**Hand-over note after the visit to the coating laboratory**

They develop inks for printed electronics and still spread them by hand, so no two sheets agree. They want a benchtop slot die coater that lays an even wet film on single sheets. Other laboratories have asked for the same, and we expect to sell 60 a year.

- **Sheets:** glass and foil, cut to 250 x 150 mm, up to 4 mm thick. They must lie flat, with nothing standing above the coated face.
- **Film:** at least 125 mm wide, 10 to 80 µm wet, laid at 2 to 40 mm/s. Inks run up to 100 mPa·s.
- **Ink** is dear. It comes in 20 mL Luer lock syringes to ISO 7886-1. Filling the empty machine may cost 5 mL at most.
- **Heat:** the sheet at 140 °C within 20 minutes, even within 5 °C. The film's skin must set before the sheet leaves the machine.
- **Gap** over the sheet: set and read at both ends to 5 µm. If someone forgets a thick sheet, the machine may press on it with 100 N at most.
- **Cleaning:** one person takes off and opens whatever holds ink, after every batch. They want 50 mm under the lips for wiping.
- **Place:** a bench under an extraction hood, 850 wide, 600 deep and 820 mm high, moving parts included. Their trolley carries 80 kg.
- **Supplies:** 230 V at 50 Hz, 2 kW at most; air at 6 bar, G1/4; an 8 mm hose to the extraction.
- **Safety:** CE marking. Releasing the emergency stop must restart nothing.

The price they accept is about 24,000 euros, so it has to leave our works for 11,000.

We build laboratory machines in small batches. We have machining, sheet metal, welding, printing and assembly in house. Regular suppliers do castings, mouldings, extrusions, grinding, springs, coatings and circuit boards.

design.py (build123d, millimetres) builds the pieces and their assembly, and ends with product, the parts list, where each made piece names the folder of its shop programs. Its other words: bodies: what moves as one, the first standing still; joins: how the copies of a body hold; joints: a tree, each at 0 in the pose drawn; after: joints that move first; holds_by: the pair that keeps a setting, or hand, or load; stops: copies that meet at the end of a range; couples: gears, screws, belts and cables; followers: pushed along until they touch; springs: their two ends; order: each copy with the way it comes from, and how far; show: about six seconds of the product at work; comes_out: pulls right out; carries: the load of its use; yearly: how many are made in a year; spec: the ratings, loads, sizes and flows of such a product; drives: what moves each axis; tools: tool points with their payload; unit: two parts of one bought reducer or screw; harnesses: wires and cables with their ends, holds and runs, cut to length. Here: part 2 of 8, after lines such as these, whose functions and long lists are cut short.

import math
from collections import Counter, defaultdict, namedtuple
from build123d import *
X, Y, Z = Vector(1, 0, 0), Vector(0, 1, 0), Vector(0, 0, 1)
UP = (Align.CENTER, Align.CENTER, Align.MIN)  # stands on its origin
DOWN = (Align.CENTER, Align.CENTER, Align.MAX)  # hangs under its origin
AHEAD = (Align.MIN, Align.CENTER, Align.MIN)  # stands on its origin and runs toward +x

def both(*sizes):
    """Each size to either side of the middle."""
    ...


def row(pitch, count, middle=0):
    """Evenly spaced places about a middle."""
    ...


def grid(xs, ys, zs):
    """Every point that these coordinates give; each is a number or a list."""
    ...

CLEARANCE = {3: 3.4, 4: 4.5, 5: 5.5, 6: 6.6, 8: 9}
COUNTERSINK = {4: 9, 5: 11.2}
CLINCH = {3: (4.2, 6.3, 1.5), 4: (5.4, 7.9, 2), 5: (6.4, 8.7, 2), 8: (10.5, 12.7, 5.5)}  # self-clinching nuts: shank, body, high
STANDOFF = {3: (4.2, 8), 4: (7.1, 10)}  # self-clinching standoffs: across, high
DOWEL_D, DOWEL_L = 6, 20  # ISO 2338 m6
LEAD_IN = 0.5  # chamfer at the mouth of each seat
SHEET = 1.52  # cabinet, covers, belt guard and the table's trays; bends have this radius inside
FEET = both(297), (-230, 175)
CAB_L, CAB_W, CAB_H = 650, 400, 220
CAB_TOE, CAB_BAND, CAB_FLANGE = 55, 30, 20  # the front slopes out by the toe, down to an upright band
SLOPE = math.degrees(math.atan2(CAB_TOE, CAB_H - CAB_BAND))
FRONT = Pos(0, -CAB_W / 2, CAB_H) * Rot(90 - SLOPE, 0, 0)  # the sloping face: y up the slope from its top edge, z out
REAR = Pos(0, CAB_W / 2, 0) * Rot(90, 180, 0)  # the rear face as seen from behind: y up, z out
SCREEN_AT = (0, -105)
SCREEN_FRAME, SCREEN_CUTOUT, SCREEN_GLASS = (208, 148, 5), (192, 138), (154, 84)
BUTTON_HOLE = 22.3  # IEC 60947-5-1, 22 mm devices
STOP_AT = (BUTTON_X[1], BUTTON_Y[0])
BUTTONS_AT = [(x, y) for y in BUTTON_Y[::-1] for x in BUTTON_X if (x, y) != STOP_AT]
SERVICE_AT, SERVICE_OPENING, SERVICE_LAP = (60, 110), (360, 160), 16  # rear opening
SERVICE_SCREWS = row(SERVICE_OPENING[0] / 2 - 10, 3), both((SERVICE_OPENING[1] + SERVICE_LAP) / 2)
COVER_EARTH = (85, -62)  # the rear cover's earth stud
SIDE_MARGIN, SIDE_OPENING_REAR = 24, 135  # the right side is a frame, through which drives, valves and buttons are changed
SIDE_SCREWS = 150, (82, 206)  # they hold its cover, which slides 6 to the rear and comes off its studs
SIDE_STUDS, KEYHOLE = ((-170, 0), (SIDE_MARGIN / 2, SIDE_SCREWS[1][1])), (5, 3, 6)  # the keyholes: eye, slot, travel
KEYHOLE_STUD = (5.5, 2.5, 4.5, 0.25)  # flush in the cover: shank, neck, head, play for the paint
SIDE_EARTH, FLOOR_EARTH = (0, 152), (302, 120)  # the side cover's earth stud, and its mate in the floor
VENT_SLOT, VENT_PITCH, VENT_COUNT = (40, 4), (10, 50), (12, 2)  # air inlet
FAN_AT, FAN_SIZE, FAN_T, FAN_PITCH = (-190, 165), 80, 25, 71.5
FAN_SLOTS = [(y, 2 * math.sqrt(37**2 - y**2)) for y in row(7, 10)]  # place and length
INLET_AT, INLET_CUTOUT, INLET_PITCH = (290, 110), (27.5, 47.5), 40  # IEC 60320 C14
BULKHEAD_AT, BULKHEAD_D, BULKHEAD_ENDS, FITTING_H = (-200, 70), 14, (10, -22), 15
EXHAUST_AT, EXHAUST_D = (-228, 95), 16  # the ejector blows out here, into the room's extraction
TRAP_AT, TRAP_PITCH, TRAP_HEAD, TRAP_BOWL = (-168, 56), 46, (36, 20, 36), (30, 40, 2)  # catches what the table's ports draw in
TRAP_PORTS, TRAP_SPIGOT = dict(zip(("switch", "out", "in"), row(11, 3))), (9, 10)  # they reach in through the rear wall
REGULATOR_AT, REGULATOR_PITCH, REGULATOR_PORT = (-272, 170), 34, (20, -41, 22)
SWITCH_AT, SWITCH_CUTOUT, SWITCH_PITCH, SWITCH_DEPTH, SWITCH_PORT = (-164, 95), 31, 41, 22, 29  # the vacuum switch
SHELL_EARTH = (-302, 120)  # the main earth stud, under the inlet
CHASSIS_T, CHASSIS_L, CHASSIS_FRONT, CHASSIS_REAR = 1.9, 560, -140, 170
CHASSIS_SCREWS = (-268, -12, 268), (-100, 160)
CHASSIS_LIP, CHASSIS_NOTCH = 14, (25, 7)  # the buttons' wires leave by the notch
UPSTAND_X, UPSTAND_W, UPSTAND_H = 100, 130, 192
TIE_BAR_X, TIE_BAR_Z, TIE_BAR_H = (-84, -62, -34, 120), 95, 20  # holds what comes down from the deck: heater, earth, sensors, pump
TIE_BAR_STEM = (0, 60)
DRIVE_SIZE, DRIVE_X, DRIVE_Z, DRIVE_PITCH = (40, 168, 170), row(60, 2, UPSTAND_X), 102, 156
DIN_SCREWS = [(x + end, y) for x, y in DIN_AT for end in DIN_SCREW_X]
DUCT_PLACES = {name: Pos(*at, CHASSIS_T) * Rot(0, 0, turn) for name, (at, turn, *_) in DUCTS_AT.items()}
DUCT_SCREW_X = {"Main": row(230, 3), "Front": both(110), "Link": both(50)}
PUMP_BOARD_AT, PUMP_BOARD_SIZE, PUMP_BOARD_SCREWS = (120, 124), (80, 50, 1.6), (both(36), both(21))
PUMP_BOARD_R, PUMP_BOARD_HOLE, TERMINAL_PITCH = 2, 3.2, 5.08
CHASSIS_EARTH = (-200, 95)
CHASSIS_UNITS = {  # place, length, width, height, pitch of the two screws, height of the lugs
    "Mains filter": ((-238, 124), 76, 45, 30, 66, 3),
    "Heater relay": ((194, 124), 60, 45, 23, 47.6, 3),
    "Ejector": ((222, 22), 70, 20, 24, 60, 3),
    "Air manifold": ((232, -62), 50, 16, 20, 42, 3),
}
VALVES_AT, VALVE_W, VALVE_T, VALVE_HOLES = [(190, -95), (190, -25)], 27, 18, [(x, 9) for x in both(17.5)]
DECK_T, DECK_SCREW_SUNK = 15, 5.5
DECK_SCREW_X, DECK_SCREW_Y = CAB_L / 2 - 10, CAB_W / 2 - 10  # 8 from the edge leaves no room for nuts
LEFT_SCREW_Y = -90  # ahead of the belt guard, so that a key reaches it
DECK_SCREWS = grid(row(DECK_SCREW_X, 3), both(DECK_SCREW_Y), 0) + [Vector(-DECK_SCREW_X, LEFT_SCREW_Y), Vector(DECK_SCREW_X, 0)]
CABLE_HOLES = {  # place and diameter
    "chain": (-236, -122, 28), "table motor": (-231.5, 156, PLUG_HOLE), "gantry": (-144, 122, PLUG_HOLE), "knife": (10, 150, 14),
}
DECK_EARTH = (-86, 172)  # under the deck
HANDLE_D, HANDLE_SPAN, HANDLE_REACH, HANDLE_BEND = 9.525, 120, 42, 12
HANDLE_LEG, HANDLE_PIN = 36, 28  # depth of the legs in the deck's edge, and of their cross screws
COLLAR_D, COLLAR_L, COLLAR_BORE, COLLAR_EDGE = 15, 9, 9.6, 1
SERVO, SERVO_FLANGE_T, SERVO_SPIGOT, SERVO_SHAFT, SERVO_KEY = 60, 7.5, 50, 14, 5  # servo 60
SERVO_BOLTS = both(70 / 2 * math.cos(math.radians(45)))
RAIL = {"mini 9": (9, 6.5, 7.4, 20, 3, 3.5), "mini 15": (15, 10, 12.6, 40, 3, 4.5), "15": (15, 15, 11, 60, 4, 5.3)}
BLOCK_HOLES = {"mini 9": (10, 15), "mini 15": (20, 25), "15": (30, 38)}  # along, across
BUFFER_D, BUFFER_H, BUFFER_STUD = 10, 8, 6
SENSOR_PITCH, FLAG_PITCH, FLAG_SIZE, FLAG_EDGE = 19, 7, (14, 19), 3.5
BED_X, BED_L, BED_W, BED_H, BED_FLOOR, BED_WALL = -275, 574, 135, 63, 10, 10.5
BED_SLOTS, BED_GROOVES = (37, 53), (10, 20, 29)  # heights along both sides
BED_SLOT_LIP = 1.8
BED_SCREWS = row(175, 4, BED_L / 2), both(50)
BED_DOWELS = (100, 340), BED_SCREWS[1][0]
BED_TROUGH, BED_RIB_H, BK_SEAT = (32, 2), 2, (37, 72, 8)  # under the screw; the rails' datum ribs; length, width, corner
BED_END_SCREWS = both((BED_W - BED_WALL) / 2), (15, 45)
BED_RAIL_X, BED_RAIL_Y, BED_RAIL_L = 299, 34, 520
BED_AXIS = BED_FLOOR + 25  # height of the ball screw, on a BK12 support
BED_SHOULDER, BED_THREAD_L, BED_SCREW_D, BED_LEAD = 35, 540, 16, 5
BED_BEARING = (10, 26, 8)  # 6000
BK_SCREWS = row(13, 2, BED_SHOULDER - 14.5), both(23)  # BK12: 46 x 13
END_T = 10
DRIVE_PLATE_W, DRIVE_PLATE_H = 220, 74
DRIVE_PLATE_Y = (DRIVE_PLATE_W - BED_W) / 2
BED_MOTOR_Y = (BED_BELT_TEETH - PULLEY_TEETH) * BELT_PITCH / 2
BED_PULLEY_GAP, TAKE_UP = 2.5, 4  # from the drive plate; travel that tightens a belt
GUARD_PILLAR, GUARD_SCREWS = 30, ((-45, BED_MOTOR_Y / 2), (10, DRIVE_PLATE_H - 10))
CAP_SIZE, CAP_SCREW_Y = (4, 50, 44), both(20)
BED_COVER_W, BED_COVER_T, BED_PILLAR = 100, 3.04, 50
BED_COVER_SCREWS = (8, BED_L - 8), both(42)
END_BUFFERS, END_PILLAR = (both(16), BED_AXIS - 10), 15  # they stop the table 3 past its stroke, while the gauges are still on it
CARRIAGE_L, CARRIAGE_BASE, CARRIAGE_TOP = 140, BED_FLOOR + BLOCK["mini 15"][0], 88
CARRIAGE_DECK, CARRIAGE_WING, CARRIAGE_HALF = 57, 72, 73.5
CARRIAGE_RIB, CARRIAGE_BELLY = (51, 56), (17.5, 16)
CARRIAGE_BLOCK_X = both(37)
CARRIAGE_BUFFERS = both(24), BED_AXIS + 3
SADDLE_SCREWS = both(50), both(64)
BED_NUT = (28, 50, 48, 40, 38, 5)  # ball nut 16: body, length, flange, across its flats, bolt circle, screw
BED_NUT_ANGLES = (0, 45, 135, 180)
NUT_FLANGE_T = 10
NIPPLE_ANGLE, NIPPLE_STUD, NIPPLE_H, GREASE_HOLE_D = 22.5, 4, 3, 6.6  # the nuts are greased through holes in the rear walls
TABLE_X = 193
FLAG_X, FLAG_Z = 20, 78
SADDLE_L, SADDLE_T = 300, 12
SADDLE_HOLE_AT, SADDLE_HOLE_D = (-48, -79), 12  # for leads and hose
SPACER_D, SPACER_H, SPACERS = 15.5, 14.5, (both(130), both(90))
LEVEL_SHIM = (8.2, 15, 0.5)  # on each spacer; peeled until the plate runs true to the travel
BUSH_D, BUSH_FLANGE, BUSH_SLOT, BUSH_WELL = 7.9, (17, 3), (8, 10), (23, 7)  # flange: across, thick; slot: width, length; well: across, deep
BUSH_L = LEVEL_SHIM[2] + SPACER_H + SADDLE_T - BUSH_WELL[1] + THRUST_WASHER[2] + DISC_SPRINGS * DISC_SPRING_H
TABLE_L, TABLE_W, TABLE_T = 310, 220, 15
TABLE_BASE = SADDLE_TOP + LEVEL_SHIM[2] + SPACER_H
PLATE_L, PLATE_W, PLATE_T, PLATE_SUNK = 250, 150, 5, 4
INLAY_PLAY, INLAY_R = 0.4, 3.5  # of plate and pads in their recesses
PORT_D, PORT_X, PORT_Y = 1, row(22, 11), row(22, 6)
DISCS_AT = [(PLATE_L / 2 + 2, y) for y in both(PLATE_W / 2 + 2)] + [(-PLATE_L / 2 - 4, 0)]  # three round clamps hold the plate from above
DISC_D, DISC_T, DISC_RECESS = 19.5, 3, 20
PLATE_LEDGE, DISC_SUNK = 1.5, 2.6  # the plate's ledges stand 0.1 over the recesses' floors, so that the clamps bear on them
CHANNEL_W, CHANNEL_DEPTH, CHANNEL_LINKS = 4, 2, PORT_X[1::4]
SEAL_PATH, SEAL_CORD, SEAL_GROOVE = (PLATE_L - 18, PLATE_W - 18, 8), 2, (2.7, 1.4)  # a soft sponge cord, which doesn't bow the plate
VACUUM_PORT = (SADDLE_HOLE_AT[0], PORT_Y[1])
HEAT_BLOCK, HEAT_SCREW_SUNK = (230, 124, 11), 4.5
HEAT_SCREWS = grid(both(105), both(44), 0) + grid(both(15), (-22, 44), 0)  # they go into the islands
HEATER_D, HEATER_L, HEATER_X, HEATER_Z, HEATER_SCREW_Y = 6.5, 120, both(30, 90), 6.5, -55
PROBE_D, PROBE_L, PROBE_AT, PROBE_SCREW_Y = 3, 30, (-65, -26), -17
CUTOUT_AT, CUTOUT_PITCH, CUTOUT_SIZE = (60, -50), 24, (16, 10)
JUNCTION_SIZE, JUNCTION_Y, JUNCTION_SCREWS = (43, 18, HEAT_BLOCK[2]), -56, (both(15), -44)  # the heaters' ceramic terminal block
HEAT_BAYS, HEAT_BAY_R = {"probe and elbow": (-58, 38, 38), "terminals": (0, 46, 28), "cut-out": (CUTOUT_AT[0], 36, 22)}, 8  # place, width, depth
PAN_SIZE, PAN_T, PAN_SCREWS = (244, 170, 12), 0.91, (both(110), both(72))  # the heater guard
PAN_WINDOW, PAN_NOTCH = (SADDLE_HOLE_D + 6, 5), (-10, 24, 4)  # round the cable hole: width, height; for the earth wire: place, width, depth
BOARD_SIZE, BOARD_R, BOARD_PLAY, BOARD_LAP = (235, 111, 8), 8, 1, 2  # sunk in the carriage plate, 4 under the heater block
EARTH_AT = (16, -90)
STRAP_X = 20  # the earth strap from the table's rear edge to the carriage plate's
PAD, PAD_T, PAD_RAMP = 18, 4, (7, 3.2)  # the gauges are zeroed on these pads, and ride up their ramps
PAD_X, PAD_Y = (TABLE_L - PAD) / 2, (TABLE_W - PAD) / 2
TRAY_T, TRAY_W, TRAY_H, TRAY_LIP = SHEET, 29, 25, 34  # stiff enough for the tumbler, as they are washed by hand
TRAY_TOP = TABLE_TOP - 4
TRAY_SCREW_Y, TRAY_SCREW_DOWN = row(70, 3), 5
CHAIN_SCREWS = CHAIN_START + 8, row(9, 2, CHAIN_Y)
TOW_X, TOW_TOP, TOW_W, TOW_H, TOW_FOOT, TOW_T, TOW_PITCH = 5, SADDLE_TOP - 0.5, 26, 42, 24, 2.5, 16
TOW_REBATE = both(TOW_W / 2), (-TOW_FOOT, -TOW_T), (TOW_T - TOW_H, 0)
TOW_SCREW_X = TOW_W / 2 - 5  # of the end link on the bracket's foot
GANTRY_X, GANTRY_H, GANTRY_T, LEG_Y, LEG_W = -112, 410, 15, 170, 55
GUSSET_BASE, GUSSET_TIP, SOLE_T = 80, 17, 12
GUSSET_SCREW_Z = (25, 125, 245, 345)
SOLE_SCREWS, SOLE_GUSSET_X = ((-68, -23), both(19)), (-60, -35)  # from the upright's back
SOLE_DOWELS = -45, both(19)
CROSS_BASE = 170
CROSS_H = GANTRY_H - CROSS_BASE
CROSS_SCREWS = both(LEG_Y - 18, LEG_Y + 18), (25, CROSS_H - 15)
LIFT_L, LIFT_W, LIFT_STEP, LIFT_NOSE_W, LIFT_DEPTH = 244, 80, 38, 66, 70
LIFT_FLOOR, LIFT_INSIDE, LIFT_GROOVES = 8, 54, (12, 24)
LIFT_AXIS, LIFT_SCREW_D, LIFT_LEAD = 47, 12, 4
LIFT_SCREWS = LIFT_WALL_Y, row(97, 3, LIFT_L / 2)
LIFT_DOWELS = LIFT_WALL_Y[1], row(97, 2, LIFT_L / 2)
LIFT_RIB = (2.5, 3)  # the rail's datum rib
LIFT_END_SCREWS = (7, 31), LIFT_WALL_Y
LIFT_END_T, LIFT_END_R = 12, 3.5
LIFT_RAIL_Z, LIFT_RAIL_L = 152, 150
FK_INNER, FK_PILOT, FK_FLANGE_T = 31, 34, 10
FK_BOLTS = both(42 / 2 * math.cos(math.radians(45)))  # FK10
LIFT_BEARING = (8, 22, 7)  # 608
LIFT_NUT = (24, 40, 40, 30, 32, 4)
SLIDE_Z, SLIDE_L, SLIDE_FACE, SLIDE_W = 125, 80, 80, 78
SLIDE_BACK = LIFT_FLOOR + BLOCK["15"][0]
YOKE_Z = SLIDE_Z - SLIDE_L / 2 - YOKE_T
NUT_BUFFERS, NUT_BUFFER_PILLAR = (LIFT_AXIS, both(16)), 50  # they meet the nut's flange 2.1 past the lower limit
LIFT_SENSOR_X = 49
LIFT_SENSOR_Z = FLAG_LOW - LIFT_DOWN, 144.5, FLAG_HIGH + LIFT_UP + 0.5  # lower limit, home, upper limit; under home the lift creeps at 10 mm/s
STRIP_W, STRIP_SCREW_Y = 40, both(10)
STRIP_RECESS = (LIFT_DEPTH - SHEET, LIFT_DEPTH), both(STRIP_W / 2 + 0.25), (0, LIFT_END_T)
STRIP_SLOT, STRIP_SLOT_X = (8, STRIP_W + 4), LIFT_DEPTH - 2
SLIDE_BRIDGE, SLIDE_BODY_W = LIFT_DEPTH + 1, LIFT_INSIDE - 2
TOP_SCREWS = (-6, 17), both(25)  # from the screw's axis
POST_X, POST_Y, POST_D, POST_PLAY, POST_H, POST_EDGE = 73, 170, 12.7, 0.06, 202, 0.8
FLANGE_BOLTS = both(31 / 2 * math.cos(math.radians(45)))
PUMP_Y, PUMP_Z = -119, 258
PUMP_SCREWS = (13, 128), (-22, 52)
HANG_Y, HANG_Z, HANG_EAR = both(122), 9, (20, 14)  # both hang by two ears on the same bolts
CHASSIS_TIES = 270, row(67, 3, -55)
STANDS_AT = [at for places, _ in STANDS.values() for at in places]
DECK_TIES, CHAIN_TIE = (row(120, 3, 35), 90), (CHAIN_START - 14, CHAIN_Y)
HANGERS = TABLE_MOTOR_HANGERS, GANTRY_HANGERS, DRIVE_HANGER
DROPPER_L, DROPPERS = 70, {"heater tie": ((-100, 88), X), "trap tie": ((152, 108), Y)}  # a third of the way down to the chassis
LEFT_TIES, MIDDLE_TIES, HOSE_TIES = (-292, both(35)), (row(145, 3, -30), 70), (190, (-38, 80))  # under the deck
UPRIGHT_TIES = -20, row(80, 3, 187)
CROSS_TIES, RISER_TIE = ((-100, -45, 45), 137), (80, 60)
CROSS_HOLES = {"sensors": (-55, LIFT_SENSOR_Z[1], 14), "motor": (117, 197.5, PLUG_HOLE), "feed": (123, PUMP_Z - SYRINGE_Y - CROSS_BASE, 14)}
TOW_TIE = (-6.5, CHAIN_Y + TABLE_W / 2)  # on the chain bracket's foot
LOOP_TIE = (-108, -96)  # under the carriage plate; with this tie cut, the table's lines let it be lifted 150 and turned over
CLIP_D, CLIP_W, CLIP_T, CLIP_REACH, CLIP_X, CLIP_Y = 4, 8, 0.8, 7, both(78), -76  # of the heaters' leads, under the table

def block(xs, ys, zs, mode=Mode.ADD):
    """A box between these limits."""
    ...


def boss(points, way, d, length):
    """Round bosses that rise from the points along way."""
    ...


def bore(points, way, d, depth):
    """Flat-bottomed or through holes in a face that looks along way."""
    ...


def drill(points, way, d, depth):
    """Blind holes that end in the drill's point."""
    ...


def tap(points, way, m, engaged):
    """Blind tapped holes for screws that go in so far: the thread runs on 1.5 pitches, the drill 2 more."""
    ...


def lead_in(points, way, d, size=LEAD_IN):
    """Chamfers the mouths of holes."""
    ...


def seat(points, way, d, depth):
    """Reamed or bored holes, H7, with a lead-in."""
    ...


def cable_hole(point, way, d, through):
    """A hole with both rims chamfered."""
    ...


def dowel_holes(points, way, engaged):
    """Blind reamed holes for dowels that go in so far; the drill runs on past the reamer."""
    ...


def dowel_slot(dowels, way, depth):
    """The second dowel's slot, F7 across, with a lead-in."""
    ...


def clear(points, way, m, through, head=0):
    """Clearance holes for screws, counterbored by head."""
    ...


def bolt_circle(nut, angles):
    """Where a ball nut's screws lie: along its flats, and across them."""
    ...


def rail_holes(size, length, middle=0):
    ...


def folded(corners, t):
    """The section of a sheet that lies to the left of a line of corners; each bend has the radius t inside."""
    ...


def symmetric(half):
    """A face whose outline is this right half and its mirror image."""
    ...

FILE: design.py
# ---------------------------------------------------------------- cabinet and deck


def make_cabinet_shell():
    """Front, floor and rear wall in one folded sheet."""
    front, rear, toe = -CAB_W / 2, CAB_W / 2, -CAB_W / 2 - CAB_TOE
    section = folded([(front + CAB_FLANGE, CAB_H), (front, CAB_H), (toe, CAB_BAND), (toe, 0),
                      (rear, 0), (rear, CAB_H), (rear - CAB_FLANGE, CAB_H)], SHEET)
    with BuildPart() as shell:
        extrude(Plane.YZ * section, amount=CAB_L / 2 - SHEET, both=True)
        with BuildSketch(Plane(FRONT)):
            with Locations(SCREEN_AT):
                Rectangle(*SCREEN_CUTOUT)
            with Locations(*BUTTONS_AT, STOP_AT):
                Circle(BUTTON_HOLE / 2)
                with Locations((0, BUTTON_HOLE / 2)):
                    Rectangle(3.2, 3.6)  # notch against turning
        extrude(amount=-SHEET, mode=Mode.SUBTRACT)
        with BuildSketch(Plane(REAR)):
            with Locations(SERVICE_AT):
                RectangleRounded(*SERVICE_OPENING, 6)
                with Locations(*grid(*SERVICE_SCREWS, 0)):
                    Circle(CLINCH[4][0] / 2)
            with Locations(FAN_AT):
                for y, length in FAN_SLOTS:
                    with Locations((0, y)):
                        SlotOverall(length, VENT_SLOT[1])
                with GridLocations(FAN_PITCH, FAN_PITCH, 2, 2):
                    Circle(CLEARANCE[4] / 2)
            with Locations(INLET_AT):
                RectangleRounded(*INLET_CUTOUT, 1)
                with GridLocations(INLET_PITCH, 0, 2, 1):
                    Circle(CLEARANCE[3] / 2)
            with Locations(BULKHEAD_AT):
                Circle(BULKHEAD_D / 2 + 0.25)
            with Locations(EXHAUST_AT):
                Circle(EXHAUST_D / 2 + 0.25)
            with Locations(TRAP_AT):
                SlotCenterToCenter(TRAP_PORTS["in"] - TRAP_PORTS["switch"], TRAP_SPIGOT[0] + 1)
                with GridLocations(TRAP_PITCH, 0, 2, 1):
                    Circle(CLINCH[4][0] / 2)
            with Locations(SWITCH_AT):
                RectangleRounded(SWITCH_CUTOUT, SWITCH_CUTOUT, 1)
                with GridLocations(SWITCH_PITCH, 0, 2, 1):
                    Circle(CLEARANCE[3] / 2)
            with Locations(REGULATOR_AT):
                with GridLocations(REGULATOR_PITCH, 0, 2, 1):
                    Circle(CLINCH[4][0] / 2)
        extrude(amount=-SHEET, mode=Mode.SUBTRACT)
        bore(grid(row(DECK_SCREW_X, 3), both(DECK_SCREW_Y), CAB_H), Z, CLINCH[5][0], SHEET)
        bore(grid(*CHASSIS_SCREWS, 0), -Z, STANDOFF[4][0], SHEET)
        bore([SHELL_EARTH, FLOOR_EARTH], -Z, 4, SHEET)
        bore(grid(*FEET, 0), -Z, CLINCH[8][0], SHEET)
    return shell.part


def side_outline():
    toe = -CAB_W / 2 - CAB_TOE
    with BuildSketch(mode=Mode.PRIVATE) as outline:
        Polygon((toe, 0), (CAB_W / 2, 0), (CAB_W / 2, CAB_H), (-CAB_W / 2, CAB_H), (toe, CAB_BAND), align=None)
    return outline.sketch


def cabinet_side(inward, screw_y):
    """Its outer face lies on x = 0; the flange folds in between the shell's flanges."""
    reach, drop = CAB_W / 2 - CAB_FLANGE - 0.5, 3 * SHEET
    flange, outline = folded([(CAB_FLANGE, CAB_H), (0, CAB_H), (0, CAB_H - drop)], SHEET), side_outline()
    with BuildPart() as side:
        with BuildSketch(Plane.YZ):
            add(outline)
            with Locations((0, CAB_H)):
                Rectangle(2 * (reach + SHEET), 2 * drop, mode=Mode.SUBTRACT)  # leaves a relief at each end of the bend
        extrude(amount=SHEET)
        extrude(Plane.XZ * flange, amount=reach, both=True)
        bore([(CAB_L / 2 - DECK_SCREW_X, screw_y, CAB_H)], Z, CLINCH[5][0], SHEET)
        if inward == -X:
            mirror(about=Plane.YZ, mode=Mode.REPLACE)
    return side.part


def make_left_side():
    return cabinet_side(X, LEFT_SCREW_Y)


def make_right_side():
    blank, (eye, slot, travel) = cabinet_side(-X, 0), KEYHOLE
    low, high = SIDE_MARGIN, CAB_H - SIDE_MARGIN
    front = [(SIDE_MARGIN - CAB_W / 2 - (CAB_H - z) * math.tan(math.radians(SLOPE)), z) for z in (high, low)]
    with BuildPart() as side:
        add(blank)
        with BuildSketch(Plane.YZ) as openings:
            Polygon(*front, (SIDE_OPENING_REAR, low), (SIDE_OPENING_REAR, high), align=None)
            fillet(openings.vertices(), 6)
            with Locations(*grid(*SIDE_SCREWS, 0)):
                Circle(CLINCH[4][0] / 2)
            with Locations(*grid(*SIDE_STUDS, 0)):
                with Locations((travel / 2, 0)):
                    SlotCenterToCenter(travel, slot)
                with Locations((travel, 0)):
                    Circle(eye / 2)
        extrude(amount=-SHEET, mode=Mode.SUBTRACT)
    return side.part


def make_side_cover():
    outline = side_outline()
    with BuildPart() as cover:
        with BuildSketch() as blank:
            add(outline)
            fillet(blank.vertices(), 2)
            for places, d in ((SIDE_SCREWS, CLEARANCE[4]), (SIDE_STUDS, KEYHOLE_STUD[0]), (SIDE_EARTH, 4)):
                with Locations(*grid(*places, 0)):
                    Circle(d / 2, mode=Mode.SUBTRACT)
        extrude(amount=SHEET)
    return cover.part


def make_rear_cover():
    with BuildPart() as cover:
        with BuildSketch():
            RectangleRounded(*(size + 2 * SERVICE_LAP for size in SERVICE_OPENING), 5)
            with Locations(*grid(*SERVICE_SCREWS, 0)):
                Circle(CLEARANCE[4] / 2, mode=Mode.SUBTRACT)
            with Locations(COVER_EARTH):
                Circle(2, mode=Mode.SUBTRACT)
            with Locations((SERVICE_OPENING[0] / 4, 0)):
                with GridLocations(*VENT_PITCH, *VENT_COUNT):
                    SlotOverall(*VENT_SLOT, rotation=90, mode=Mode.SUBTRACT)
        extrude(amount=SHEET)
    return cover.part


def unit_screws(name):
    """Where the two screws of a unit on the chassis lie."""
    (x, y), *_, pitch, _ = CHASSIS_UNITS[name]
    return [(at, y) for at in row(pitch, 2, x)]


def duct_screws(z):
    return [(place * Pos(x, 0, z)).position for name, place in DUCT_PLACES.items() for x in DUCT_SCREW_X[name]]


def chassis_nuts():
    """Places of the clinch nuts under the chassis and behind its upstand."""
    under = DIN_SCREWS + [at for name in CHASSIS_UNITS for at in unit_screws(name)] + duct_screws(-CHASSIS_T) + grid(*CHASSIS_TIES, 0) + STANDS_AT
    return [Vector(at) for at in under], grid(DRIVE_X, CHASSIS_FRONT, row(DRIVE_PITCH, 2, DRIVE_Z))


def valve_screws(z):
    return [Vector(x + u, y + v, z) for x, y in VALVES_AT for u, v in VALVE_HOLES]


def make_chassis():
    """A tray with two stiffening lips; the front one rises to an upstand for the servo drives, the rear one to a bar for cable ties."""
    section = folded([(CHASSIS_FRONT, CHASSIS_LIP), (CHASSIS_FRONT, 0), (CHASSIS_REAR, 0), (CHASSIS_REAR, CHASSIS_LIP)], CHASSIS_T)
    (under, behind), rear_lip = chassis_nuts(), (CHASSIS_REAR - CHASSIS_T, CHASSIS_REAR)
    with BuildPart() as chassis:
        extrude(Plane.YZ * section, amount=CHASSIS_L / 2, both=True)
        block(row(UPSTAND_W, 2, UPSTAND_X), (CHASSIS_FRONT, CHASSIS_FRONT + CHASSIS_T), (CHASSIS_LIP, UPSTAND_H))
        block((CHASSIS_L / 2 - CHASSIS_NOTCH[0], CHASSIS_L / 2), (CHASSIS_FRONT, CHASSIS_FRONT + CHASSIS_NOTCH[1]), (0, CHASSIS_LIP), Mode.SUBTRACT)
        block(TIE_BAR_STEM, rear_lip, (CHASSIS_LIP, TIE_BAR_Z))
        block((TIE_BAR_X[0] - TIE_BAR_H / 2, TIE_BAR_X[-1] + TIE_BAR_H / 2), rear_lip, row(TIE_BAR_H, 2, TIE_BAR_Z))
        bore(grid(TIE_BAR_X, CHASSIS_REAR, TIE_BAR_Z), Y, CLINCH[4][0], CHASSIS_T)
        bore(under, -Z, CLINCH[4][0], CHASSIS_T)
        bore(behind, -Y, CLINCH[4][0], CHASSIS_T)
        clear(grid(*CHASSIS_SCREWS, 0), -Z, 4, CHASSIS_T)
        bore(valve_screws(0), -Z, CLINCH[3][0], CHASSIS_T)
        bore([CHASSIS_EARTH], -Z, 4, CHASSIS_T)
        with Locations(PUMP_BOARD_AT):
            bore(grid(*PUMP_BOARD_SCREWS, 0), -Z, STANDOFF[3][0], CHASSIS_T)
    return chassis.part


def make_pump_board():
    """The bare board of the syringe pump's stepper driver."""
    with BuildPart() as board:
        with BuildSketch():
            RectangleRounded(*PUMP_BOARD_SIZE[:2], PUMP_BOARD_R)
            with Locations(*grid(*PUMP_BOARD_SCREWS, 0)):
                Circle(PUMP_BOARD_HOLE / 2, mode=Mode.SUBTRACT)
        extrude(amount=PUMP_BOARD_SIZE[2])
    return board.part


def make_deck():
    with BuildPart() as deck:
        Box(CAB_L, CAB_W, DECK_T, align=DOWN)
        clear(DECK_SCREWS, Z, 5, DECK_T, head=DECK_SCREW_SUNK)
        for x, y, d in CABLE_HOLES.values():
            cable_hole((x, y), Z, d, DECK_T)
        tap(grid(*DECK_TIES, 0) + grid(*CHAIN_TIE, 0), Z, 4, 6)
        for places in (*HANGERS, *(at for at, _ in DROPPERS.values()), LEFT_TIES, MIDDLE_TIES, HOSE_TIES, DECK_EARTH):
            tap(grid(*places, -DECK_T), -Z, 4, 8)
        for side in (-1, 1):
            drill(grid(side * CAB_L / 2, both(HANDLE_SPAN / 2), -DECK_T / 2), X * side, 9.8, HANDLE_LEG + 1)
        clear(grid(both(CAB_L / 2 - HANDLE_PIN), both(HANDLE_SPAN / 2), -DECK_T), -Z, 4, DECK_T / 2)
        with Locations((BED_X, 0)):
            bore(grid(*BED_SCREWS, 0), Z, 5, DECK_T)  # M5
            dowel_holes(grid(*BED_DOWELS, 0), Z, DOWEL_L / 2)  # P7, as are the gantry's
        tap(grid(*CHAIN_SCREWS, 0), Z, 3, 6)
        with Locations(*grid(GANTRY_X - GANTRY_T, both(LEG_Y), 0)):
            tap(grid(*SOLE_SCREWS, 0), Z, 5, 9.5)
            dowel_holes(grid(*SOLE_DOWELS, 0), Z, DOWEL_L / 2)
        with Locations(*grid(POST_X, both(POST_Y), 0)):
            tap(grid(FLANGE_BOLTS, FLANGE_BOLTS, 0), Z, 3, 7.5)
    return deck.part


def make_handle():
    """A bow of rod; x = 0 is the deck's edge."""
    near, far = both(HANDLE_SPAN / 2)
    with BuildPart() as handle:
        with BuildLine() as path:
            FilletPolyline((-HANDLE_LEG, near), (HANDLE_REACH, near), (HANDLE_REACH, far), (-HANDLE_LEG, far), radius=HANDLE_BEND)
        with BuildSketch(Plane((-HANDLE_LEG, near, 0), z_dir=X)):
            Circle(HANDLE_D / 2)
        sweep(path=path.wire())
        bore(grid(-HANDLE_PIN, (near, far), HANDLE_D), Z, 4, 2 * HANDLE_D)  # M4
    return handle.part


def make_handle_collar():
    with BuildPart() as collar:
        Cylinder(COLLAR_D / 2, COLLAR_L, align=UP)
        chamfer(collar.edges().sort_by(Axis.Z)[-1], COLLAR_EDGE)
        Hole(COLLAR_BORE / 2)
    return collar.part


# ---------------------------------------------------------------- table axis


def nipple_rise(nut):
    """How far a ball nut's grease nipple opens off the middle plane between its flats."""
    return round((nut[2] / 2 + NIPPLE_H - 0.5) * math.sin(math.radians(NIPPLE_ANGLE)))


def bed_section():
    """A trough with two datum ribs on its floor, and two slots for M3 square nuts in each side."""
    side, standing = BED_W / 2, (Align.CENTER, Align.MIN)
    with BuildSketch(mode=Mode.PRIVATE) as section:
        Rectangle(BED_W, BED_H, align=standing)
        fillet(section.vertices().group_by(Axis.Y)[-1], 5)
        with Locations((0, BED_FLOOR)):
            RectangleRounded(BED_W - 2 * BED_WALL, BED_H, 1.5, align=standing, mode=Mode.SUBTRACT)
            Rectangle(2 * BED_RAIL_Y - RAIL["mini 15"][0], BED_RIB_H, align=standing)
        with Locations((0, BED_FLOOR - BED_TROUGH[1])):
            RectangleRounded(BED_TROUGH[0], BED_H, 2, align=standing, mode=Mode.SUBTRACT)
        with Locations(*grid(both(side), BED_SLOTS, 0)):
            Rectangle(4 * BED_SLOT_LIP, CLEARANCE[3], mode=Mode.SUBTRACT)
        with Locations(*grid(both(side - BED_SLOT_LIP - 2), BED_SLOTS, 0)):
            Rectangle(4, 6, mode=Mode.SUBTRACT)
        with Locations(*grid(both(side), BED_GROOVES, 0)):
            Rectangle(2, 2, mode=Mode.SUBTRACT)
    return section.sketch


def support_seat():
    """Where the bed's ribs are milled away under the ball screw's fixed support."""
    length, width, corner = BK_SEAT
    with BuildSketch(Plane.XY.offset(BED_FLOOR), mode=Mode.PRIVATE) as outline:
        with Locations((length, 0)):
            RectangleRounded(length + corner + 2, width, corner, align=(Align.MAX, Align.CENTER))
    return outline.sketch


def make_bed():
    dowels = grid(*BED_DOWELS, BED_FLOOR)
    with BuildPart() as bed:
        extrude(Plane.YZ * bed_section(), amount=BED_L)
        extrude(support_seat(), amount=BED_RIB_H, mode=Mode.SUBTRACT)
        clear(grid(*BED_SCREWS, BED_FLOOR), Z, 5, BED_FLOOR, head=5)
        seat(dowels[:1], Z, DOWEL_D, BED_FLOOR)
        dowel_slot(dowels, Z, BED_FLOOR)
        bore(grid(rail_holes("mini 15", BED_RAIL_L, BED_RAIL_X), both(BED_RAIL_Y), BED_FLOOR), Z, 3, BED_FLOOR)  # M3
        bore(grid(*BK_SCREWS, BED_FLOOR), Z, 6, BED_FLOOR)  # M6
        bore(grid(*BED_COVER_SCREWS, BED_FLOOR), Z, 4, BED_FLOOR)  # M4
        tap(grid(0, *BED_END_SCREWS), -X, 4, 10.5)
        tap(grid(BED_L, *BED_END_SCREWS), X, 4, 10.5)
        bore([(TABLE_X - BED_X + (CARRIAGE_L + NUT_FLANGE_T) / 2, BED_W / 2, BED_AXIS + nipple_rise(BED_NUT))], Y, GREASE_HOLE_D, BED_WALL)
    return bed.part


def make_drive_plate():
    """Closes the bed's left end and carries the motor beside it, in slots that tighten the belt."""
    with BuildPart() as plate:
        with BuildSketch(Plane.YZ):
            with Locations((DRIVE_PLATE_Y, DRIVE_PLATE_H / 2)):
                Rectangle(DRIVE_PLATE_W, DRIVE_PLATE_H)
            with Locations((0, BED_AXIS)):
                Circle(13, mode=Mode.SUBTRACT)
            with Locations((BED_MOTOR_Y, BED_AXIS)):
                SlotCenterToCenter(TAKE_UP, SERVO_SPIGOT + 0.2, mode=Mode.SUBTRACT)
                with Locations(*grid(SERVO_BOLTS, SERVO_BOLTS, 0)):
                    SlotCenterToCenter(TAKE_UP, CLEARANCE[5], mode=Mode.SUBTRACT)
        extrude(amount=-END_T)
        clear(grid(-END_T, *BED_END_SCREWS), -X, 4, END_T, head=4.5)
        bore(grid(0, *GUARD_SCREWS), X, 4, END_T)  # M4
    return plate.part


def make_belt_guard():
    """A folded pan that opens toward +x, its rim on x = 0 and its middle on the x axis."""
    deep, y, z = GUARD_PILLAR + SHEET, DRIVE_PLATE_W / 2, DRIVE_PLATE_H / 2 - 0.3
    rim, relief = -0.3, 2 * SHEET + 0.5
    long_sides = folded([(rim, z), (-deep, z), (-deep, -z), (rim, -z)], SHEET)
    short_sides = folded([(rim, y), (-deep, y), (-deep, -y), (rim, -y)], SHEET)
    with BuildPart() as guard:
        extrude(Plane.XZ * long_sides, amount=y - relief, both=True)
        extrude(short_sides, amount=z - relief, both=True)
        for side in (-1, 1):  # past the bends the flanges widen to close the corners
            block((relief - deep, rim), both(y), (side * z, side * (z - SHEET)))
            block((relief - deep, rim), (side * y, side * (y - SHEET)), both(z - SHEET - 0.5))
        with Locations((0, -DRIVE_PLATE_Y, -DRIVE_PLATE_H / 2)):
            clear(grid(-deep, *GUARD_SCREWS), -X, 4, SHEET)
    return guard.part


def make_end_plate():
    with BuildPart() as plate:
        Box(END_T, BED_W, BED_H, align=AHEAD)
        fillet(plate.edges().filter_by(Axis.X).group_by(Axis.Z)[-1], 5)
        seat([(0, 0, BED_AXIS)], -X, BED_BEARING[1], END_T)  # bearing 6000 floats in it
        clear(grid(END_T, *BED_END_SCREWS), X, 4, END_T, head=4.5)
        bore(grid(END_T, CAP_SCREW_Y, BED_AXIS), X, 3, END_T)  # M3
        bore(grid(END_T, *END_BUFFERS), X, 4, END_T)  # M4
    return plate.part


def make_bearing_cap():
    with BuildPart() as cap:
        with BuildSketch(Plane.YZ):
            RectangleRounded(*CAP_SIZE[1:], 3)
        extrude(amount=CAP_SIZE[0])
        bore([(0, 0, 0)], -X, 20, 2.8)  # room for the screw's end and its circlip
        clear(grid(0, CAP_SCREW_Y, 0), -X, 3, CAP_SIZE[0])
    return cap.part


def make_bed_cover():
    with BuildPart() as cover:
        block((0.5, BED_L - 0.5), both(BED_COVER_W / 2), (0, BED_COVER_T))
        clear(grid(*BED_COVER_SCREWS, 0), -Z, 4, BED_COVER_T)
    return cover.part


def carriage_screws(z):
    along, across = BLOCK_HOLES["mini 15"]
    return [p for x in CARRIAGE_BLOCK_X for y in both(BED_RAIL_Y) for p in grid(row(along, 2, x), row(across, 2, y), z)]


def carriage_section():
    """A slider whose two ribs rise past the bed's cover; its origin lies on the ball screw's axis."""
    (inner, outer), (belly, keel) = CARRIAGE_RIB, CARRIAGE_BELLY
    half = [(belly, keel), (belly, CARRIAGE_BASE), (outer, CARRIAGE_BASE), (outer, CARRIAGE_WING),
            (CARRIAGE_HALF, CARRIAGE_WING), (CARRIAGE_HALF, CARRIAGE_TOP), (inner, CARRIAGE_TOP), (inner, CARRIAGE_DECK)]
    return symmetric([(y, z - BED_AXIS) for y, z in half])


def make_table_carriage():
    end = CARRIAGE_L / 2
    with BuildPart() as carriage:
        extrude(Plane.YZ * carriage_section(), amount=end, both=True)
        bore([(end, 0, 0)], X, BED_SCREW_D + 4, CARRIAGE_L)
        seat([(end, 0, 0)], X, BED_NUT[0], BED_NUT[1] - NUT_FLANGE_T + 1)
        tap([(end, y, z) for y, z in bolt_circle(BED_NUT, BED_NUT_ANGLES)], X, 5, 10)
        with Locations((0, 0, -BED_AXIS)):
            clear(carriage_screws(CARRIAGE_DECK), Z, 3, CARRIAGE_DECK - CARRIAGE_BASE, head=CARRIAGE_DECK - CARRIAGE_BASE - 16.5)
            bore(grid(*SADDLE_SCREWS, CARRIAGE_TOP), Z, 6, CARRIAGE_TOP - CARRIAGE_WING)  # M6
            tap(grid(-end, *CARRIAGE_BUFFERS), -X, 4, BUFFER_STUD)
            tap(grid(row(FLAG_PITCH, 2, FLAG_X), CARRIAGE_HALF, FLAG_Z), Y, 3, 6.5)
    return carriage.part


def make_sensor_flag():
    """Its origin lies between its screws; the blade points to -y."""
    with BuildPart() as flag:
        with BuildSketch():
            with Locations((0, FLAG_EDGE)):
                RectangleRounded(*FLAG_SIZE, 1, align=(Align.CENTER, Align.MAX))
            with GridLocations(FLAG_PITCH, 0, 2, 1):
                Circle(CLEARANCE[3] / 2, mode=Mode.SUBTRACT)
        extrude(amount=SHEET)
    return flag.part


# ---------------------------------------------------------------- table


def board_outline(grown=0):
    """The insulating board's outline, so much larger all round."""
    with BuildSketch(mode=Mode.PRIVATE) as outline:
        RectangleRounded(BOARD_SIZE[0] + 2 * grown, BOARD_SIZE[1] + 2 * grown, BOARD_R + grown)
    return outline.sketch


def board_recess():
    """The floor of the board's recess in the carriage plate."""
    return Pos(0, 0, SADDLE_T - BOARD_SIZE[2]) * board_outline(BOARD_PLAY / 2)


def bush_slots():
    """They point to the table's middle."""
    with BuildSketch(mode=Mode.PRIVATE) as slots:
        for at in grid(*SPACERS, 0):
            with Locations(at):
                SlotOverall(*BUSH_SLOT[::-1], rotation=math.degrees(math.atan2(at.Y, at.X)))
    return slots.sketch


def make_carriage_plate():
    with BuildPart() as plate:
        Box(SADDLE_L, TABLE_W, SADDLE_T, align=UP)
        extrude(board_recess(), amount=BOARD_SIZE[2], mode=Mode.SUBTRACT)
        clear(grid(*SADDLE_SCREWS, SADDLE_T), Z, 6, SADDLE_T, head=6.5)
        bore(grid(*SPACERS, 0), -Z, *BUSH_WELL)
        extrude(bush_slots(), amount=SADDLE_T, mode=Mode.SUBTRACT)
        tap([LOOP_TIE], -Z, 4, 6)
        cable_hole(SADDLE_HOLE_AT, -Z, SADDLE_HOLE_D, SADDLE_T)
        tap(grid(*PAN_SCREWS, SADDLE_T), Z, 3, 5.5)
        tap(grid(row(TOW_PITCH, 2, TOW_X), -TABLE_W / 2, SADDLE_T / 2), -Y, 4, 6.5)
        tap([(STRAP_X, TABLE_W / 2, SADDLE_T / 2)], Y, 4, 6.5)
    return plate.part


def make_heater_guard():
    """A folded pan between the spacers: keeps fingers from the heater block and its leads, and stops short of the hot table."""
    x, y, high = PAN_SIZE[0] / 2, PAN_SIZE[1] / 2, PAN_SIZE[2]
    (hole_x, hole_y), (window_w, window_h), (notch_x, notch_w, notch_depth) = SADDLE_HOLE_AT, PAN_WINDOW, PAN_NOTCH
    relief = 2 * PAN_T + 0.5
    long_sides = folded([(-y, high), (-y, 0), (y, 0), (y, high)], PAN_T)
    short_sides = folded([(-x, high), (-x, 0), (x, 0), (x, high)], PAN_T)
    with BuildPart() as guard:
        extrude(Plane.YZ * long_sides, amount=x - relief, both=True)
        extrude(Plane.XZ * short_sides, amount=y - relief, both=True)
        for side in (-1, 1):  # past the bends the walls widen to close the corners
            block(both(x), (side * y, side * (y - PAN_T)), (relief, high))
            block((side * x, side * (x - PAN_T)), both(y - PAN_T - 0.5), (relief, high))
        block(row(window_w, 2, hole_x), (-y, hole_y + window_w / 2), (0, window_h), Mode.SUBTRACT)
        block(row(notch_w, 2, notch_x), (-y, PAN_T - y), (high - notch_depth, high), Mode.SUBTRACT)
        extrude(board_outline(-BOARD_LAP), amount=PAN_T, mode=Mode.SUBTRACT)  # the floor is a rim that holds the board down
        clear(grid(*PAN_SCREWS, 0), -Z, 3, PAN_T)
    return guard.part


def make_insulating_board():
    """With the air over it, it lets 0.15 W/K through from the heater block to the carriage."""
    with BuildPart() as board:
        extrude(board_outline(), amount=BOARD_SIZE[2])
    return board.part


def make_table_spacer():
    with BuildPart() as spacer:
        Cylinder(SPACER_D / 2, SPACER_H, align=UP)
        Hole(LEVEL_SHIM[0] / 2)
    return spacer.part


def make_table_bush():
    """Its length sets the disc springs' force, however tight its screw is drawn. The end that seats on the table lies on z = 0."""
    across, thick = BUSH_FLANGE
    with BuildPart() as bush:
        Cylinder(BUSH_D / 2, BUSH_L, align=UP)
        boss([(0, 0, BUSH_L)], Z, across, thick)
        with Locations((0, 0, BUSH_L + thick)):
            CounterSinkHole(CLEARANCE[5] / 2, COUNTERSINK[5] / 2, counter_sink_angle=90)
    return bush.part


def seal_ring(width):
    """The outline of the vacuum seal, or of its groove."""
    length, breadth, radius = SEAL_PATH
    with BuildSketch(mode=Mode.PRIVATE) as ring:
        RectangleRounded(length + width, breadth + width, radius + width / 2)
        RectangleRounded(length - width, breadth - width, radius - width / 2, mode=Mode.SUBTRACT)
    return ring.sketch

def make_table():
    """The vacuum plate's surround and base: linked channels between islands, inside a seal."""
    floor = TABLE_T - PLATE_SUNK
    with BuildPart() as table:
        Box(TABLE_L, TABLE_W, TABLE_T, align=UP)
        with BuildSketch(Plane.XY.offset(TABLE_T)):
            RectangleRounded(PLATE_L + INLAY_PLAY, PLATE_W + INLAY_PLAY, INLAY_R)
        extrude(amount=-PLATE_SUNK, mode=Mode.SUBTRACT)
        bore([(*at, TABLE_T) for at in DISCS_AT], Z, DISC_RECESS, DISC_SUNK)
        tap([(*at, TABLE_T - DISC_SUNK) for at in DISCS_AT], Z, 4, 7)
        with BuildSketch(Plane.XY.offset(TABLE_T)):
            with Locations(*grid(TABLE_L / 2, both(TABLE_W / 2), 0)):
                RectangleRounded(2 * PAD + INLAY_PLAY, 2 * PAD + INLAY_PLAY, INLAY_R)
        extrude(amount=-PAD_T, mode=Mode.SUBTRACT)
        with BuildSketch(Plane.XY.offset(floor)):
            with Locations(*grid(0, PORT_Y, 0)):
                SlotCenterToCenter(PORT_X[-1] - PORT_X[0], CHANNEL_W)
            with Locations(*grid(CHANNEL_LINKS, 0, 0)):
                Rectangle(CHANNEL_W, PORT_Y[-1] - PORT_Y[0])
        extrude(amount=-CHANNEL_DEPTH, mode=Mode.SUBTRACT)
        extrude(Pos(0, 0, floor) * seal_ring(SEAL_GROOVE[0]), amount=-SEAL_GROOVE[1], mode=Mode.SUBTRACT)
        bore([VACUUM_PORT], -Z, 5, floor)  # M5 port
        clear(grid(PAD_X, both(PAD_Y), 0), -Z, 3, TABLE_T, head=2.5)
        tap(grid(*SPACERS, 0), -Z, 5, 8.5)
        tap(HEAT_SCREWS, -Z, 3, 5.5)
        for screws in (JUNCTION_SCREWS, (row(CUTOUT_PITCH, 2, CUTOUT_AT[0]), CUTOUT_AT[1]), (CLIP_X, CLIP_Y + CLIP_REACH)):
            tap(grid(*screws, 0), -Z, 3, 5.5)
        with Locations((*EARTH_AT, TABLE_T)):
            CounterSinkHole(CLEARANCE[4] / 2, 2.24 * 4 / 2 + 0.2, counter_sink_angle=90)
        for side in (-1, 1):
            tap(grid(side * TABLE_L / 2, TRAY_SCREW_Y, TRAY_TOP - TRAY_SCREW_DOWN - TABLE_BASE), X * side, 4, 7.5)
        tap([(STRAP_X, TABLE_W / 2, TABLE_T / 2)], Y, 4, 7)
    return table.part


def make_vacuum_plate():
    """Lifts out for cleaning when its three clamps are off; in use the vacuum draws it flat on the islands."""
    with BuildPart() as plate:
        with BuildSketch():
            RectangleRounded(PLATE_L, PLATE_W, INLAY_R)
        extrude(amount=PLATE_T)
        bore(grid(PORT_X, PORT_Y, 0), -Z, PORT_D, PLATE_T)
        bore([(*at, PLATE_T) for at in DISCS_AT], Z, DISC_RECESS, PLATE_T - PLATE_LEDGE)
    return plate.part


def make_plate_clamp():
    """Its top lies 0.5 under the plate's, clear of sheet and lips."""
    with BuildPart() as clamp:
        Cylinder(DISC_D / 2, DISC_T, align=UP)
        chamfer(clamp.edges().sort_by(Axis.Z)[-1], LEAD_IN)
        with Locations((0, 0, DISC_T)):
            CounterSinkHole(CLEARANCE[4] / 2, COUNTERSINK[4] / 2, counter_sink_angle=90)
    return clamp.part


def make_heater_block():
    """Spreads the heat under the ports; the probe's plug, the vacuum elbow, the terminals and the cut-out lie in three bays of its front edge."""
    (length, width, high), (probe_x, probe_y) = HEAT_BLOCK, PROBE_AT
    with BuildPart() as heater:
        with BuildSketch():
            RectangleRounded(length, width, 3)
            for x, wide, deep in HEAT_BAYS.values():
                with Locations((x, -width / 2)):
                    RectangleRounded(wide, 2 * deep, HEAT_BAY_R, mode=Mode.SUBTRACT)
        extrude(amount=high)
        bore(grid(HEATER_X, -width / 2, HEATER_Z), -Y, HEATER_D, width)  # through, so that a dead heater can be pushed out
        drill([(probe_x, probe_y, HEATER_Z)], -Y, PROBE_D + 0.1, PROBE_L)
        bore([*grid(HEATER_X, HEATER_SCREW_Y, 0), (probe_x, PROBE_SCREW_Y)], -Z, 3, HEATER_Z)  # M3
        clear(HEAT_SCREWS, -Z, 3, high, head=HEAT_SCREW_SUNK)
    return heater.part


def make_zero_pad():
    run, drop = PAD_RAMP
    with BuildPart() as pad:
        with BuildSketch():
            RectangleRounded(PAD, PAD, INLAY_R)
        extrude(amount=PAD_T)
        with BuildSketch(Plane.XZ):
            Polygon((PAD / 2 - run, PAD_T), (PAD / 2, PAD_T - drop), (PAD / 2, PAD_T), align=None)
        extrude(amount=PAD, both=True, mode=Mode.SUBTRACT)
        bore([(0, 0)], -Z, 3, PAD_T)  # M3, beside the gauge's track
    return pad.part


def tray(outer_wall):
    """A folded trough along y. The top of the wall that it is screwed on by lies on the origin; the bolts' heads close its only holes."""
    section = folded([(0, 0), (0, -TRAY_H), (TRAY_W, -TRAY_H), *outer_wall], TRAY_T)
    with BuildPart() as trough:
        extrude(Plane.XZ * section, amount=TABLE_W / 2 - TRAY_T, both=True)
        clear(grid(0, TRAY_SCREW_Y, -TRAY_SCREW_DOWN), -X, 4, TRAY_T)
    return trough.part


def make_priming_tray():
    return tray([(TRAY_W, 0)])


def make_drip_tray():
    return tray([(TRAY_W, -TRAY_T), (TRAY_W + TRAY_LIP, -TRAY_T)])


def tray_end(wide, high, t):
    with BuildPart() as end:
        with BuildSketch(Plane.XZ) as outline:
            Rectangle(wide, high, align=(Align.MIN, Align.MAX))
            fillet(outline.vertices().group_by(Axis.Y)[0], 2 * t)
        extrude(amount=t / 2, both=True)
    return end.part


def make_tray_end():
    return tray_end(TRAY_W, TRAY_H, TRAY_T)


def make_chain_bracket():
    """Hangs from the carriage plate's front edge, its foot under the chain's moving end."""
    with BuildPart() as bracket:
        block(both(TOW_W / 2), (-TOW_FOOT, 0), (-TOW_H, 0))
        block(*TOW_REBATE, Mode.SUBTRACT)
        clear(grid(both(TOW_PITCH / 2), 0, 0.5 - SADDLE_T / 2), Y, 4, TOW_T)
        clear(grid(TOW_SCREW_X, [y + TABLE_W / 2 for y in CHAIN_SCREWS[1]], -TOW_H), -Z, 3, TOW_T)
        clear([(*TOW_TIE, -TOW_H)], -Z, 4, TOW_T)
    return bracket.part


# ---------------------------------------------------------------- gantry


def make_upright():
    with BuildPart() as upright:
        Box(GANTRY_T, LEG_W, GANTRY_H, align=AHEAD)
        clear(grid(GANTRY_T, 0, GUSSET_SCREW_Z), X, 6, GANTRY_T, head=7)
        bore(grid(GANTRY_T, both(CROSS_SCREWS[0][-1] - LEG_Y), [CROSS_BASE + z for z in CROSS_SCREWS[1]]), X, 6, GANTRY_T)  # M6
        tap(grid(0, *UPRIGHT_TIES), -X, 4, 6)
    return upright.part


def make_gusset():
    high = GANTRY_H - SOLE_T
    with BuildPart() as gusset:
        with BuildSketch(Plane.XZ):
            Polygon((-GUSSET_BASE, 0), (0, 0), (0, high), (-GUSSET_TIP, high), align=None)
        extrude(amount=GANTRY_T / 2, both=True)
        tap(grid(0, 0, [z - SOLE_T for z in GUSSET_SCREW_Z]), X, 6, 12)
        tap(grid(SOLE_GUSSET_X, 0, 0), -Z, 6, 15)
    return gusset.part


def make_gantry_foot():
    dowels = grid(*SOLE_DOWELS, SOLE_T)
    with BuildPart() as foot:
        block((-GUSSET_BASE, 0), both(LEG_W / 2), (0, SOLE_T))
        clear(grid(*SOLE_SCREWS, SOLE_T), Z, 5, SOLE_T, head=5.5)
        clear(grid(SOLE_GUSSET_X, 0, 0), -Z, 6, SOLE_T, head=7)
        seat(dowels[:1], Z, DOWEL_D, SOLE_T)
        dowel_slot(dowels, Z, SOLE_T)
    return foot.part


def make_cross_plate():
    dowels = grid(0, *LIFT_DOWELS)
    with BuildPart() as plate:
        Box(GANTRY_T, 2 * LEG_Y + LEG_W, CROSS_H, align=AHEAD)
        clear(grid(GANTRY_T, *CROSS_SCREWS), X, 6, GANTRY_T, head=7)
        clear(grid(0, *LIFT_SCREWS), -X, 5, GANTRY_T, head=5.5)
        seat(dowels[:1], -X, DOWEL_D, GANTRY_T)
        dowel_slot(dowels, -X, GANTRY_T)
        tap(grid(0, [PUMP_Y + x for x in PUMP_SCREWS[0]], [PUMP_Z - CROSS_BASE - y for y in PUMP_SCREWS[1]]), -X, 4, 8.5)
        for y, z, d in CROSS_HOLES.values():
            cable_hole((0, y, z), -X, d, GANTRY_T)
        tap(grid(0, *CROSS_TIES) + grid(0, *RISER_TIE), -X, 4, 6)
        tap(grid(0, HANG_Y, HANG_Z), -X, 4, 7)
    return plate.part


# ---------------------------------------------------------------- lift


def lift_outline(corner):
    """The stepped outline of the lift's body and of the plates at its ends; corner: the radius in the steps."""
    with BuildSketch(mode=Mode.PRIVATE) as outline:
        Rectangle(LIFT_STEP, LIFT_W, align=(Align.MIN, Align.CENTER))
        Rectangle(LIFT_DEPTH, LIFT_NOSE_W, align=(Align.MIN, Align.CENTER))
        fillet([v for v in outline.vertices() if abs(v.X - LIFT_STEP) < 1 and abs(v.Y) < LIFT_W / 2 - 1], corner)
    return outline.sketch


def lift_section():
    outline = lift_outline(0.5)
    with BuildSketch(mode=Mode.PRIVATE) as section:
        add(outline)
        with Locations((LIFT_FLOOR, 0)):
            RectangleRounded(LIFT_DEPTH, LIFT_INSIDE, 1.5, align=(Align.MIN, Align.CENTER), mode=Mode.SUBTRACT)
        with Locations((LIFT_FLOOR, RAIL["15"][0] / 2)):
            Rectangle(*LIFT_RIB, align=Align.MIN)
        with Locations(*grid(LIFT_GROOVES, both(LIFT_W / 2), 0), *grid(LIFT_DEPTH - 10, both(LIFT_NOSE_W / 2), 0)):
            Rectangle(2, 2, mode=Mode.SUBTRACT)
    return section.sketch


def make_lift_body():
    with BuildPart() as body:
        extrude(lift_section(), amount=LIFT_L)
        dowel_holes(grid(0, *LIFT_DOWELS), -X, DOWEL_L / 2)
        bore([(LIFT_AXIS + nipple_rise(LIFT_NUT) - 1, LIFT_NOSE_W / 2, YOKE_Z - NUT_FLANGE_T / 2)], Y, GREASE_HOLE_D, LIFT_NOSE_W / 2)
        tap(grid(0, *LIFT_SCREWS), -X, 5, 10.5)
        tap(grid(*LIFT_END_SCREWS, 0), -Z, 4, 8.5)
        tap(grid(*LIFT_END_SCREWS, LIFT_L), Z, 4, 8.5)
        bore(grid(0, 0, rail_holes("15", LIFT_RAIL_L, LIFT_RAIL_Z)), -X, 4, LIFT_FLOOR)  # M4
        for z in LIFT_SENSOR_Z:
            bore(grid(LIFT_SENSOR_X, -LIFT_NOSE_W / 2, row(SENSOR_PITCH, 2, z)), -Y, 3, (LIFT_NOSE_W - LIFT_INSIDE) / 2)  # M3
    return body.part


def lift_end(seat_d):
    """A plate for either end of the lift, with a seat for a bearing and a recess for the cover strip."""
    with BuildPart() as plate:
        extrude(lift_outline(LIFT_END_R), amount=LIFT_END_T)
        block(*STRIP_RECESS, Mode.SUBTRACT)
        seat([(LIFT_AXIS, 0, 0)], -Z, seat_d, LIFT_END_T)
        lead_in([(LIFT_AXIS, 0, LIFT_END_T)], Z, seat_d)
        tap(grid(LIFT_DEPTH - SHEET, STRIP_SCREW_Y, LIFT_END_T / 2), X, 3, 3.5)
    return plate.part


def make_lift_top_plate():
    blank = lift_end(FK_PILOT)
    with BuildPart() as plate:
        add(blank)
        clear(grid(*LIFT_END_SCREWS, LIFT_END_T), Z, 4, LIFT_END_T, head=4.5)
        with Locations((LIFT_AXIS, 0)):
            bore(grid(FK_BOLTS, FK_BOLTS, 0) + grid(*TOP_SCREWS, 0), -Z, 4, LIFT_END_T)  # M4
    return plate.part


def make_lift_bottom_cap():
    blank = lift_end(LIFT_BEARING[1])  # bearing 608 floats in it
    with BuildPart() as cap:
        add(blank)
        clear(grid(*LIFT_END_SCREWS, 0), -Z, 4, LIFT_END_T, head=4.5)
        bore(grid(*NUT_BUFFERS, 0), -Z, 4, LIFT_END_T)  # M4
    return cap.part


def slide_screws(x):
    along, across = BLOCK_HOLES["15"]
    return grid(x, both(across / 2), both(along / 2))


def slide_section():
    """The cover strip runs through the slider, behind its face."""
    with BuildSketch(mode=Mode.PRIVATE) as section:
        with Locations((SLIDE_FACE, 0)):
            Rectangle(SLIDE_FACE - SLIDE_BACK, SLIDE_BODY_W, align=(Align.MAX, Align.CENTER))
            Rectangle(SLIDE_FACE - SLIDE_BRIDGE, SLIDE_W, align=(Align.MAX, Align.CENTER))
        with Locations((STRIP_SLOT_X, 0)):
            SlotOverall(*STRIP_SLOT[::-1], rotation=90, mode=Mode.SUBTRACT)
    return section.sketch
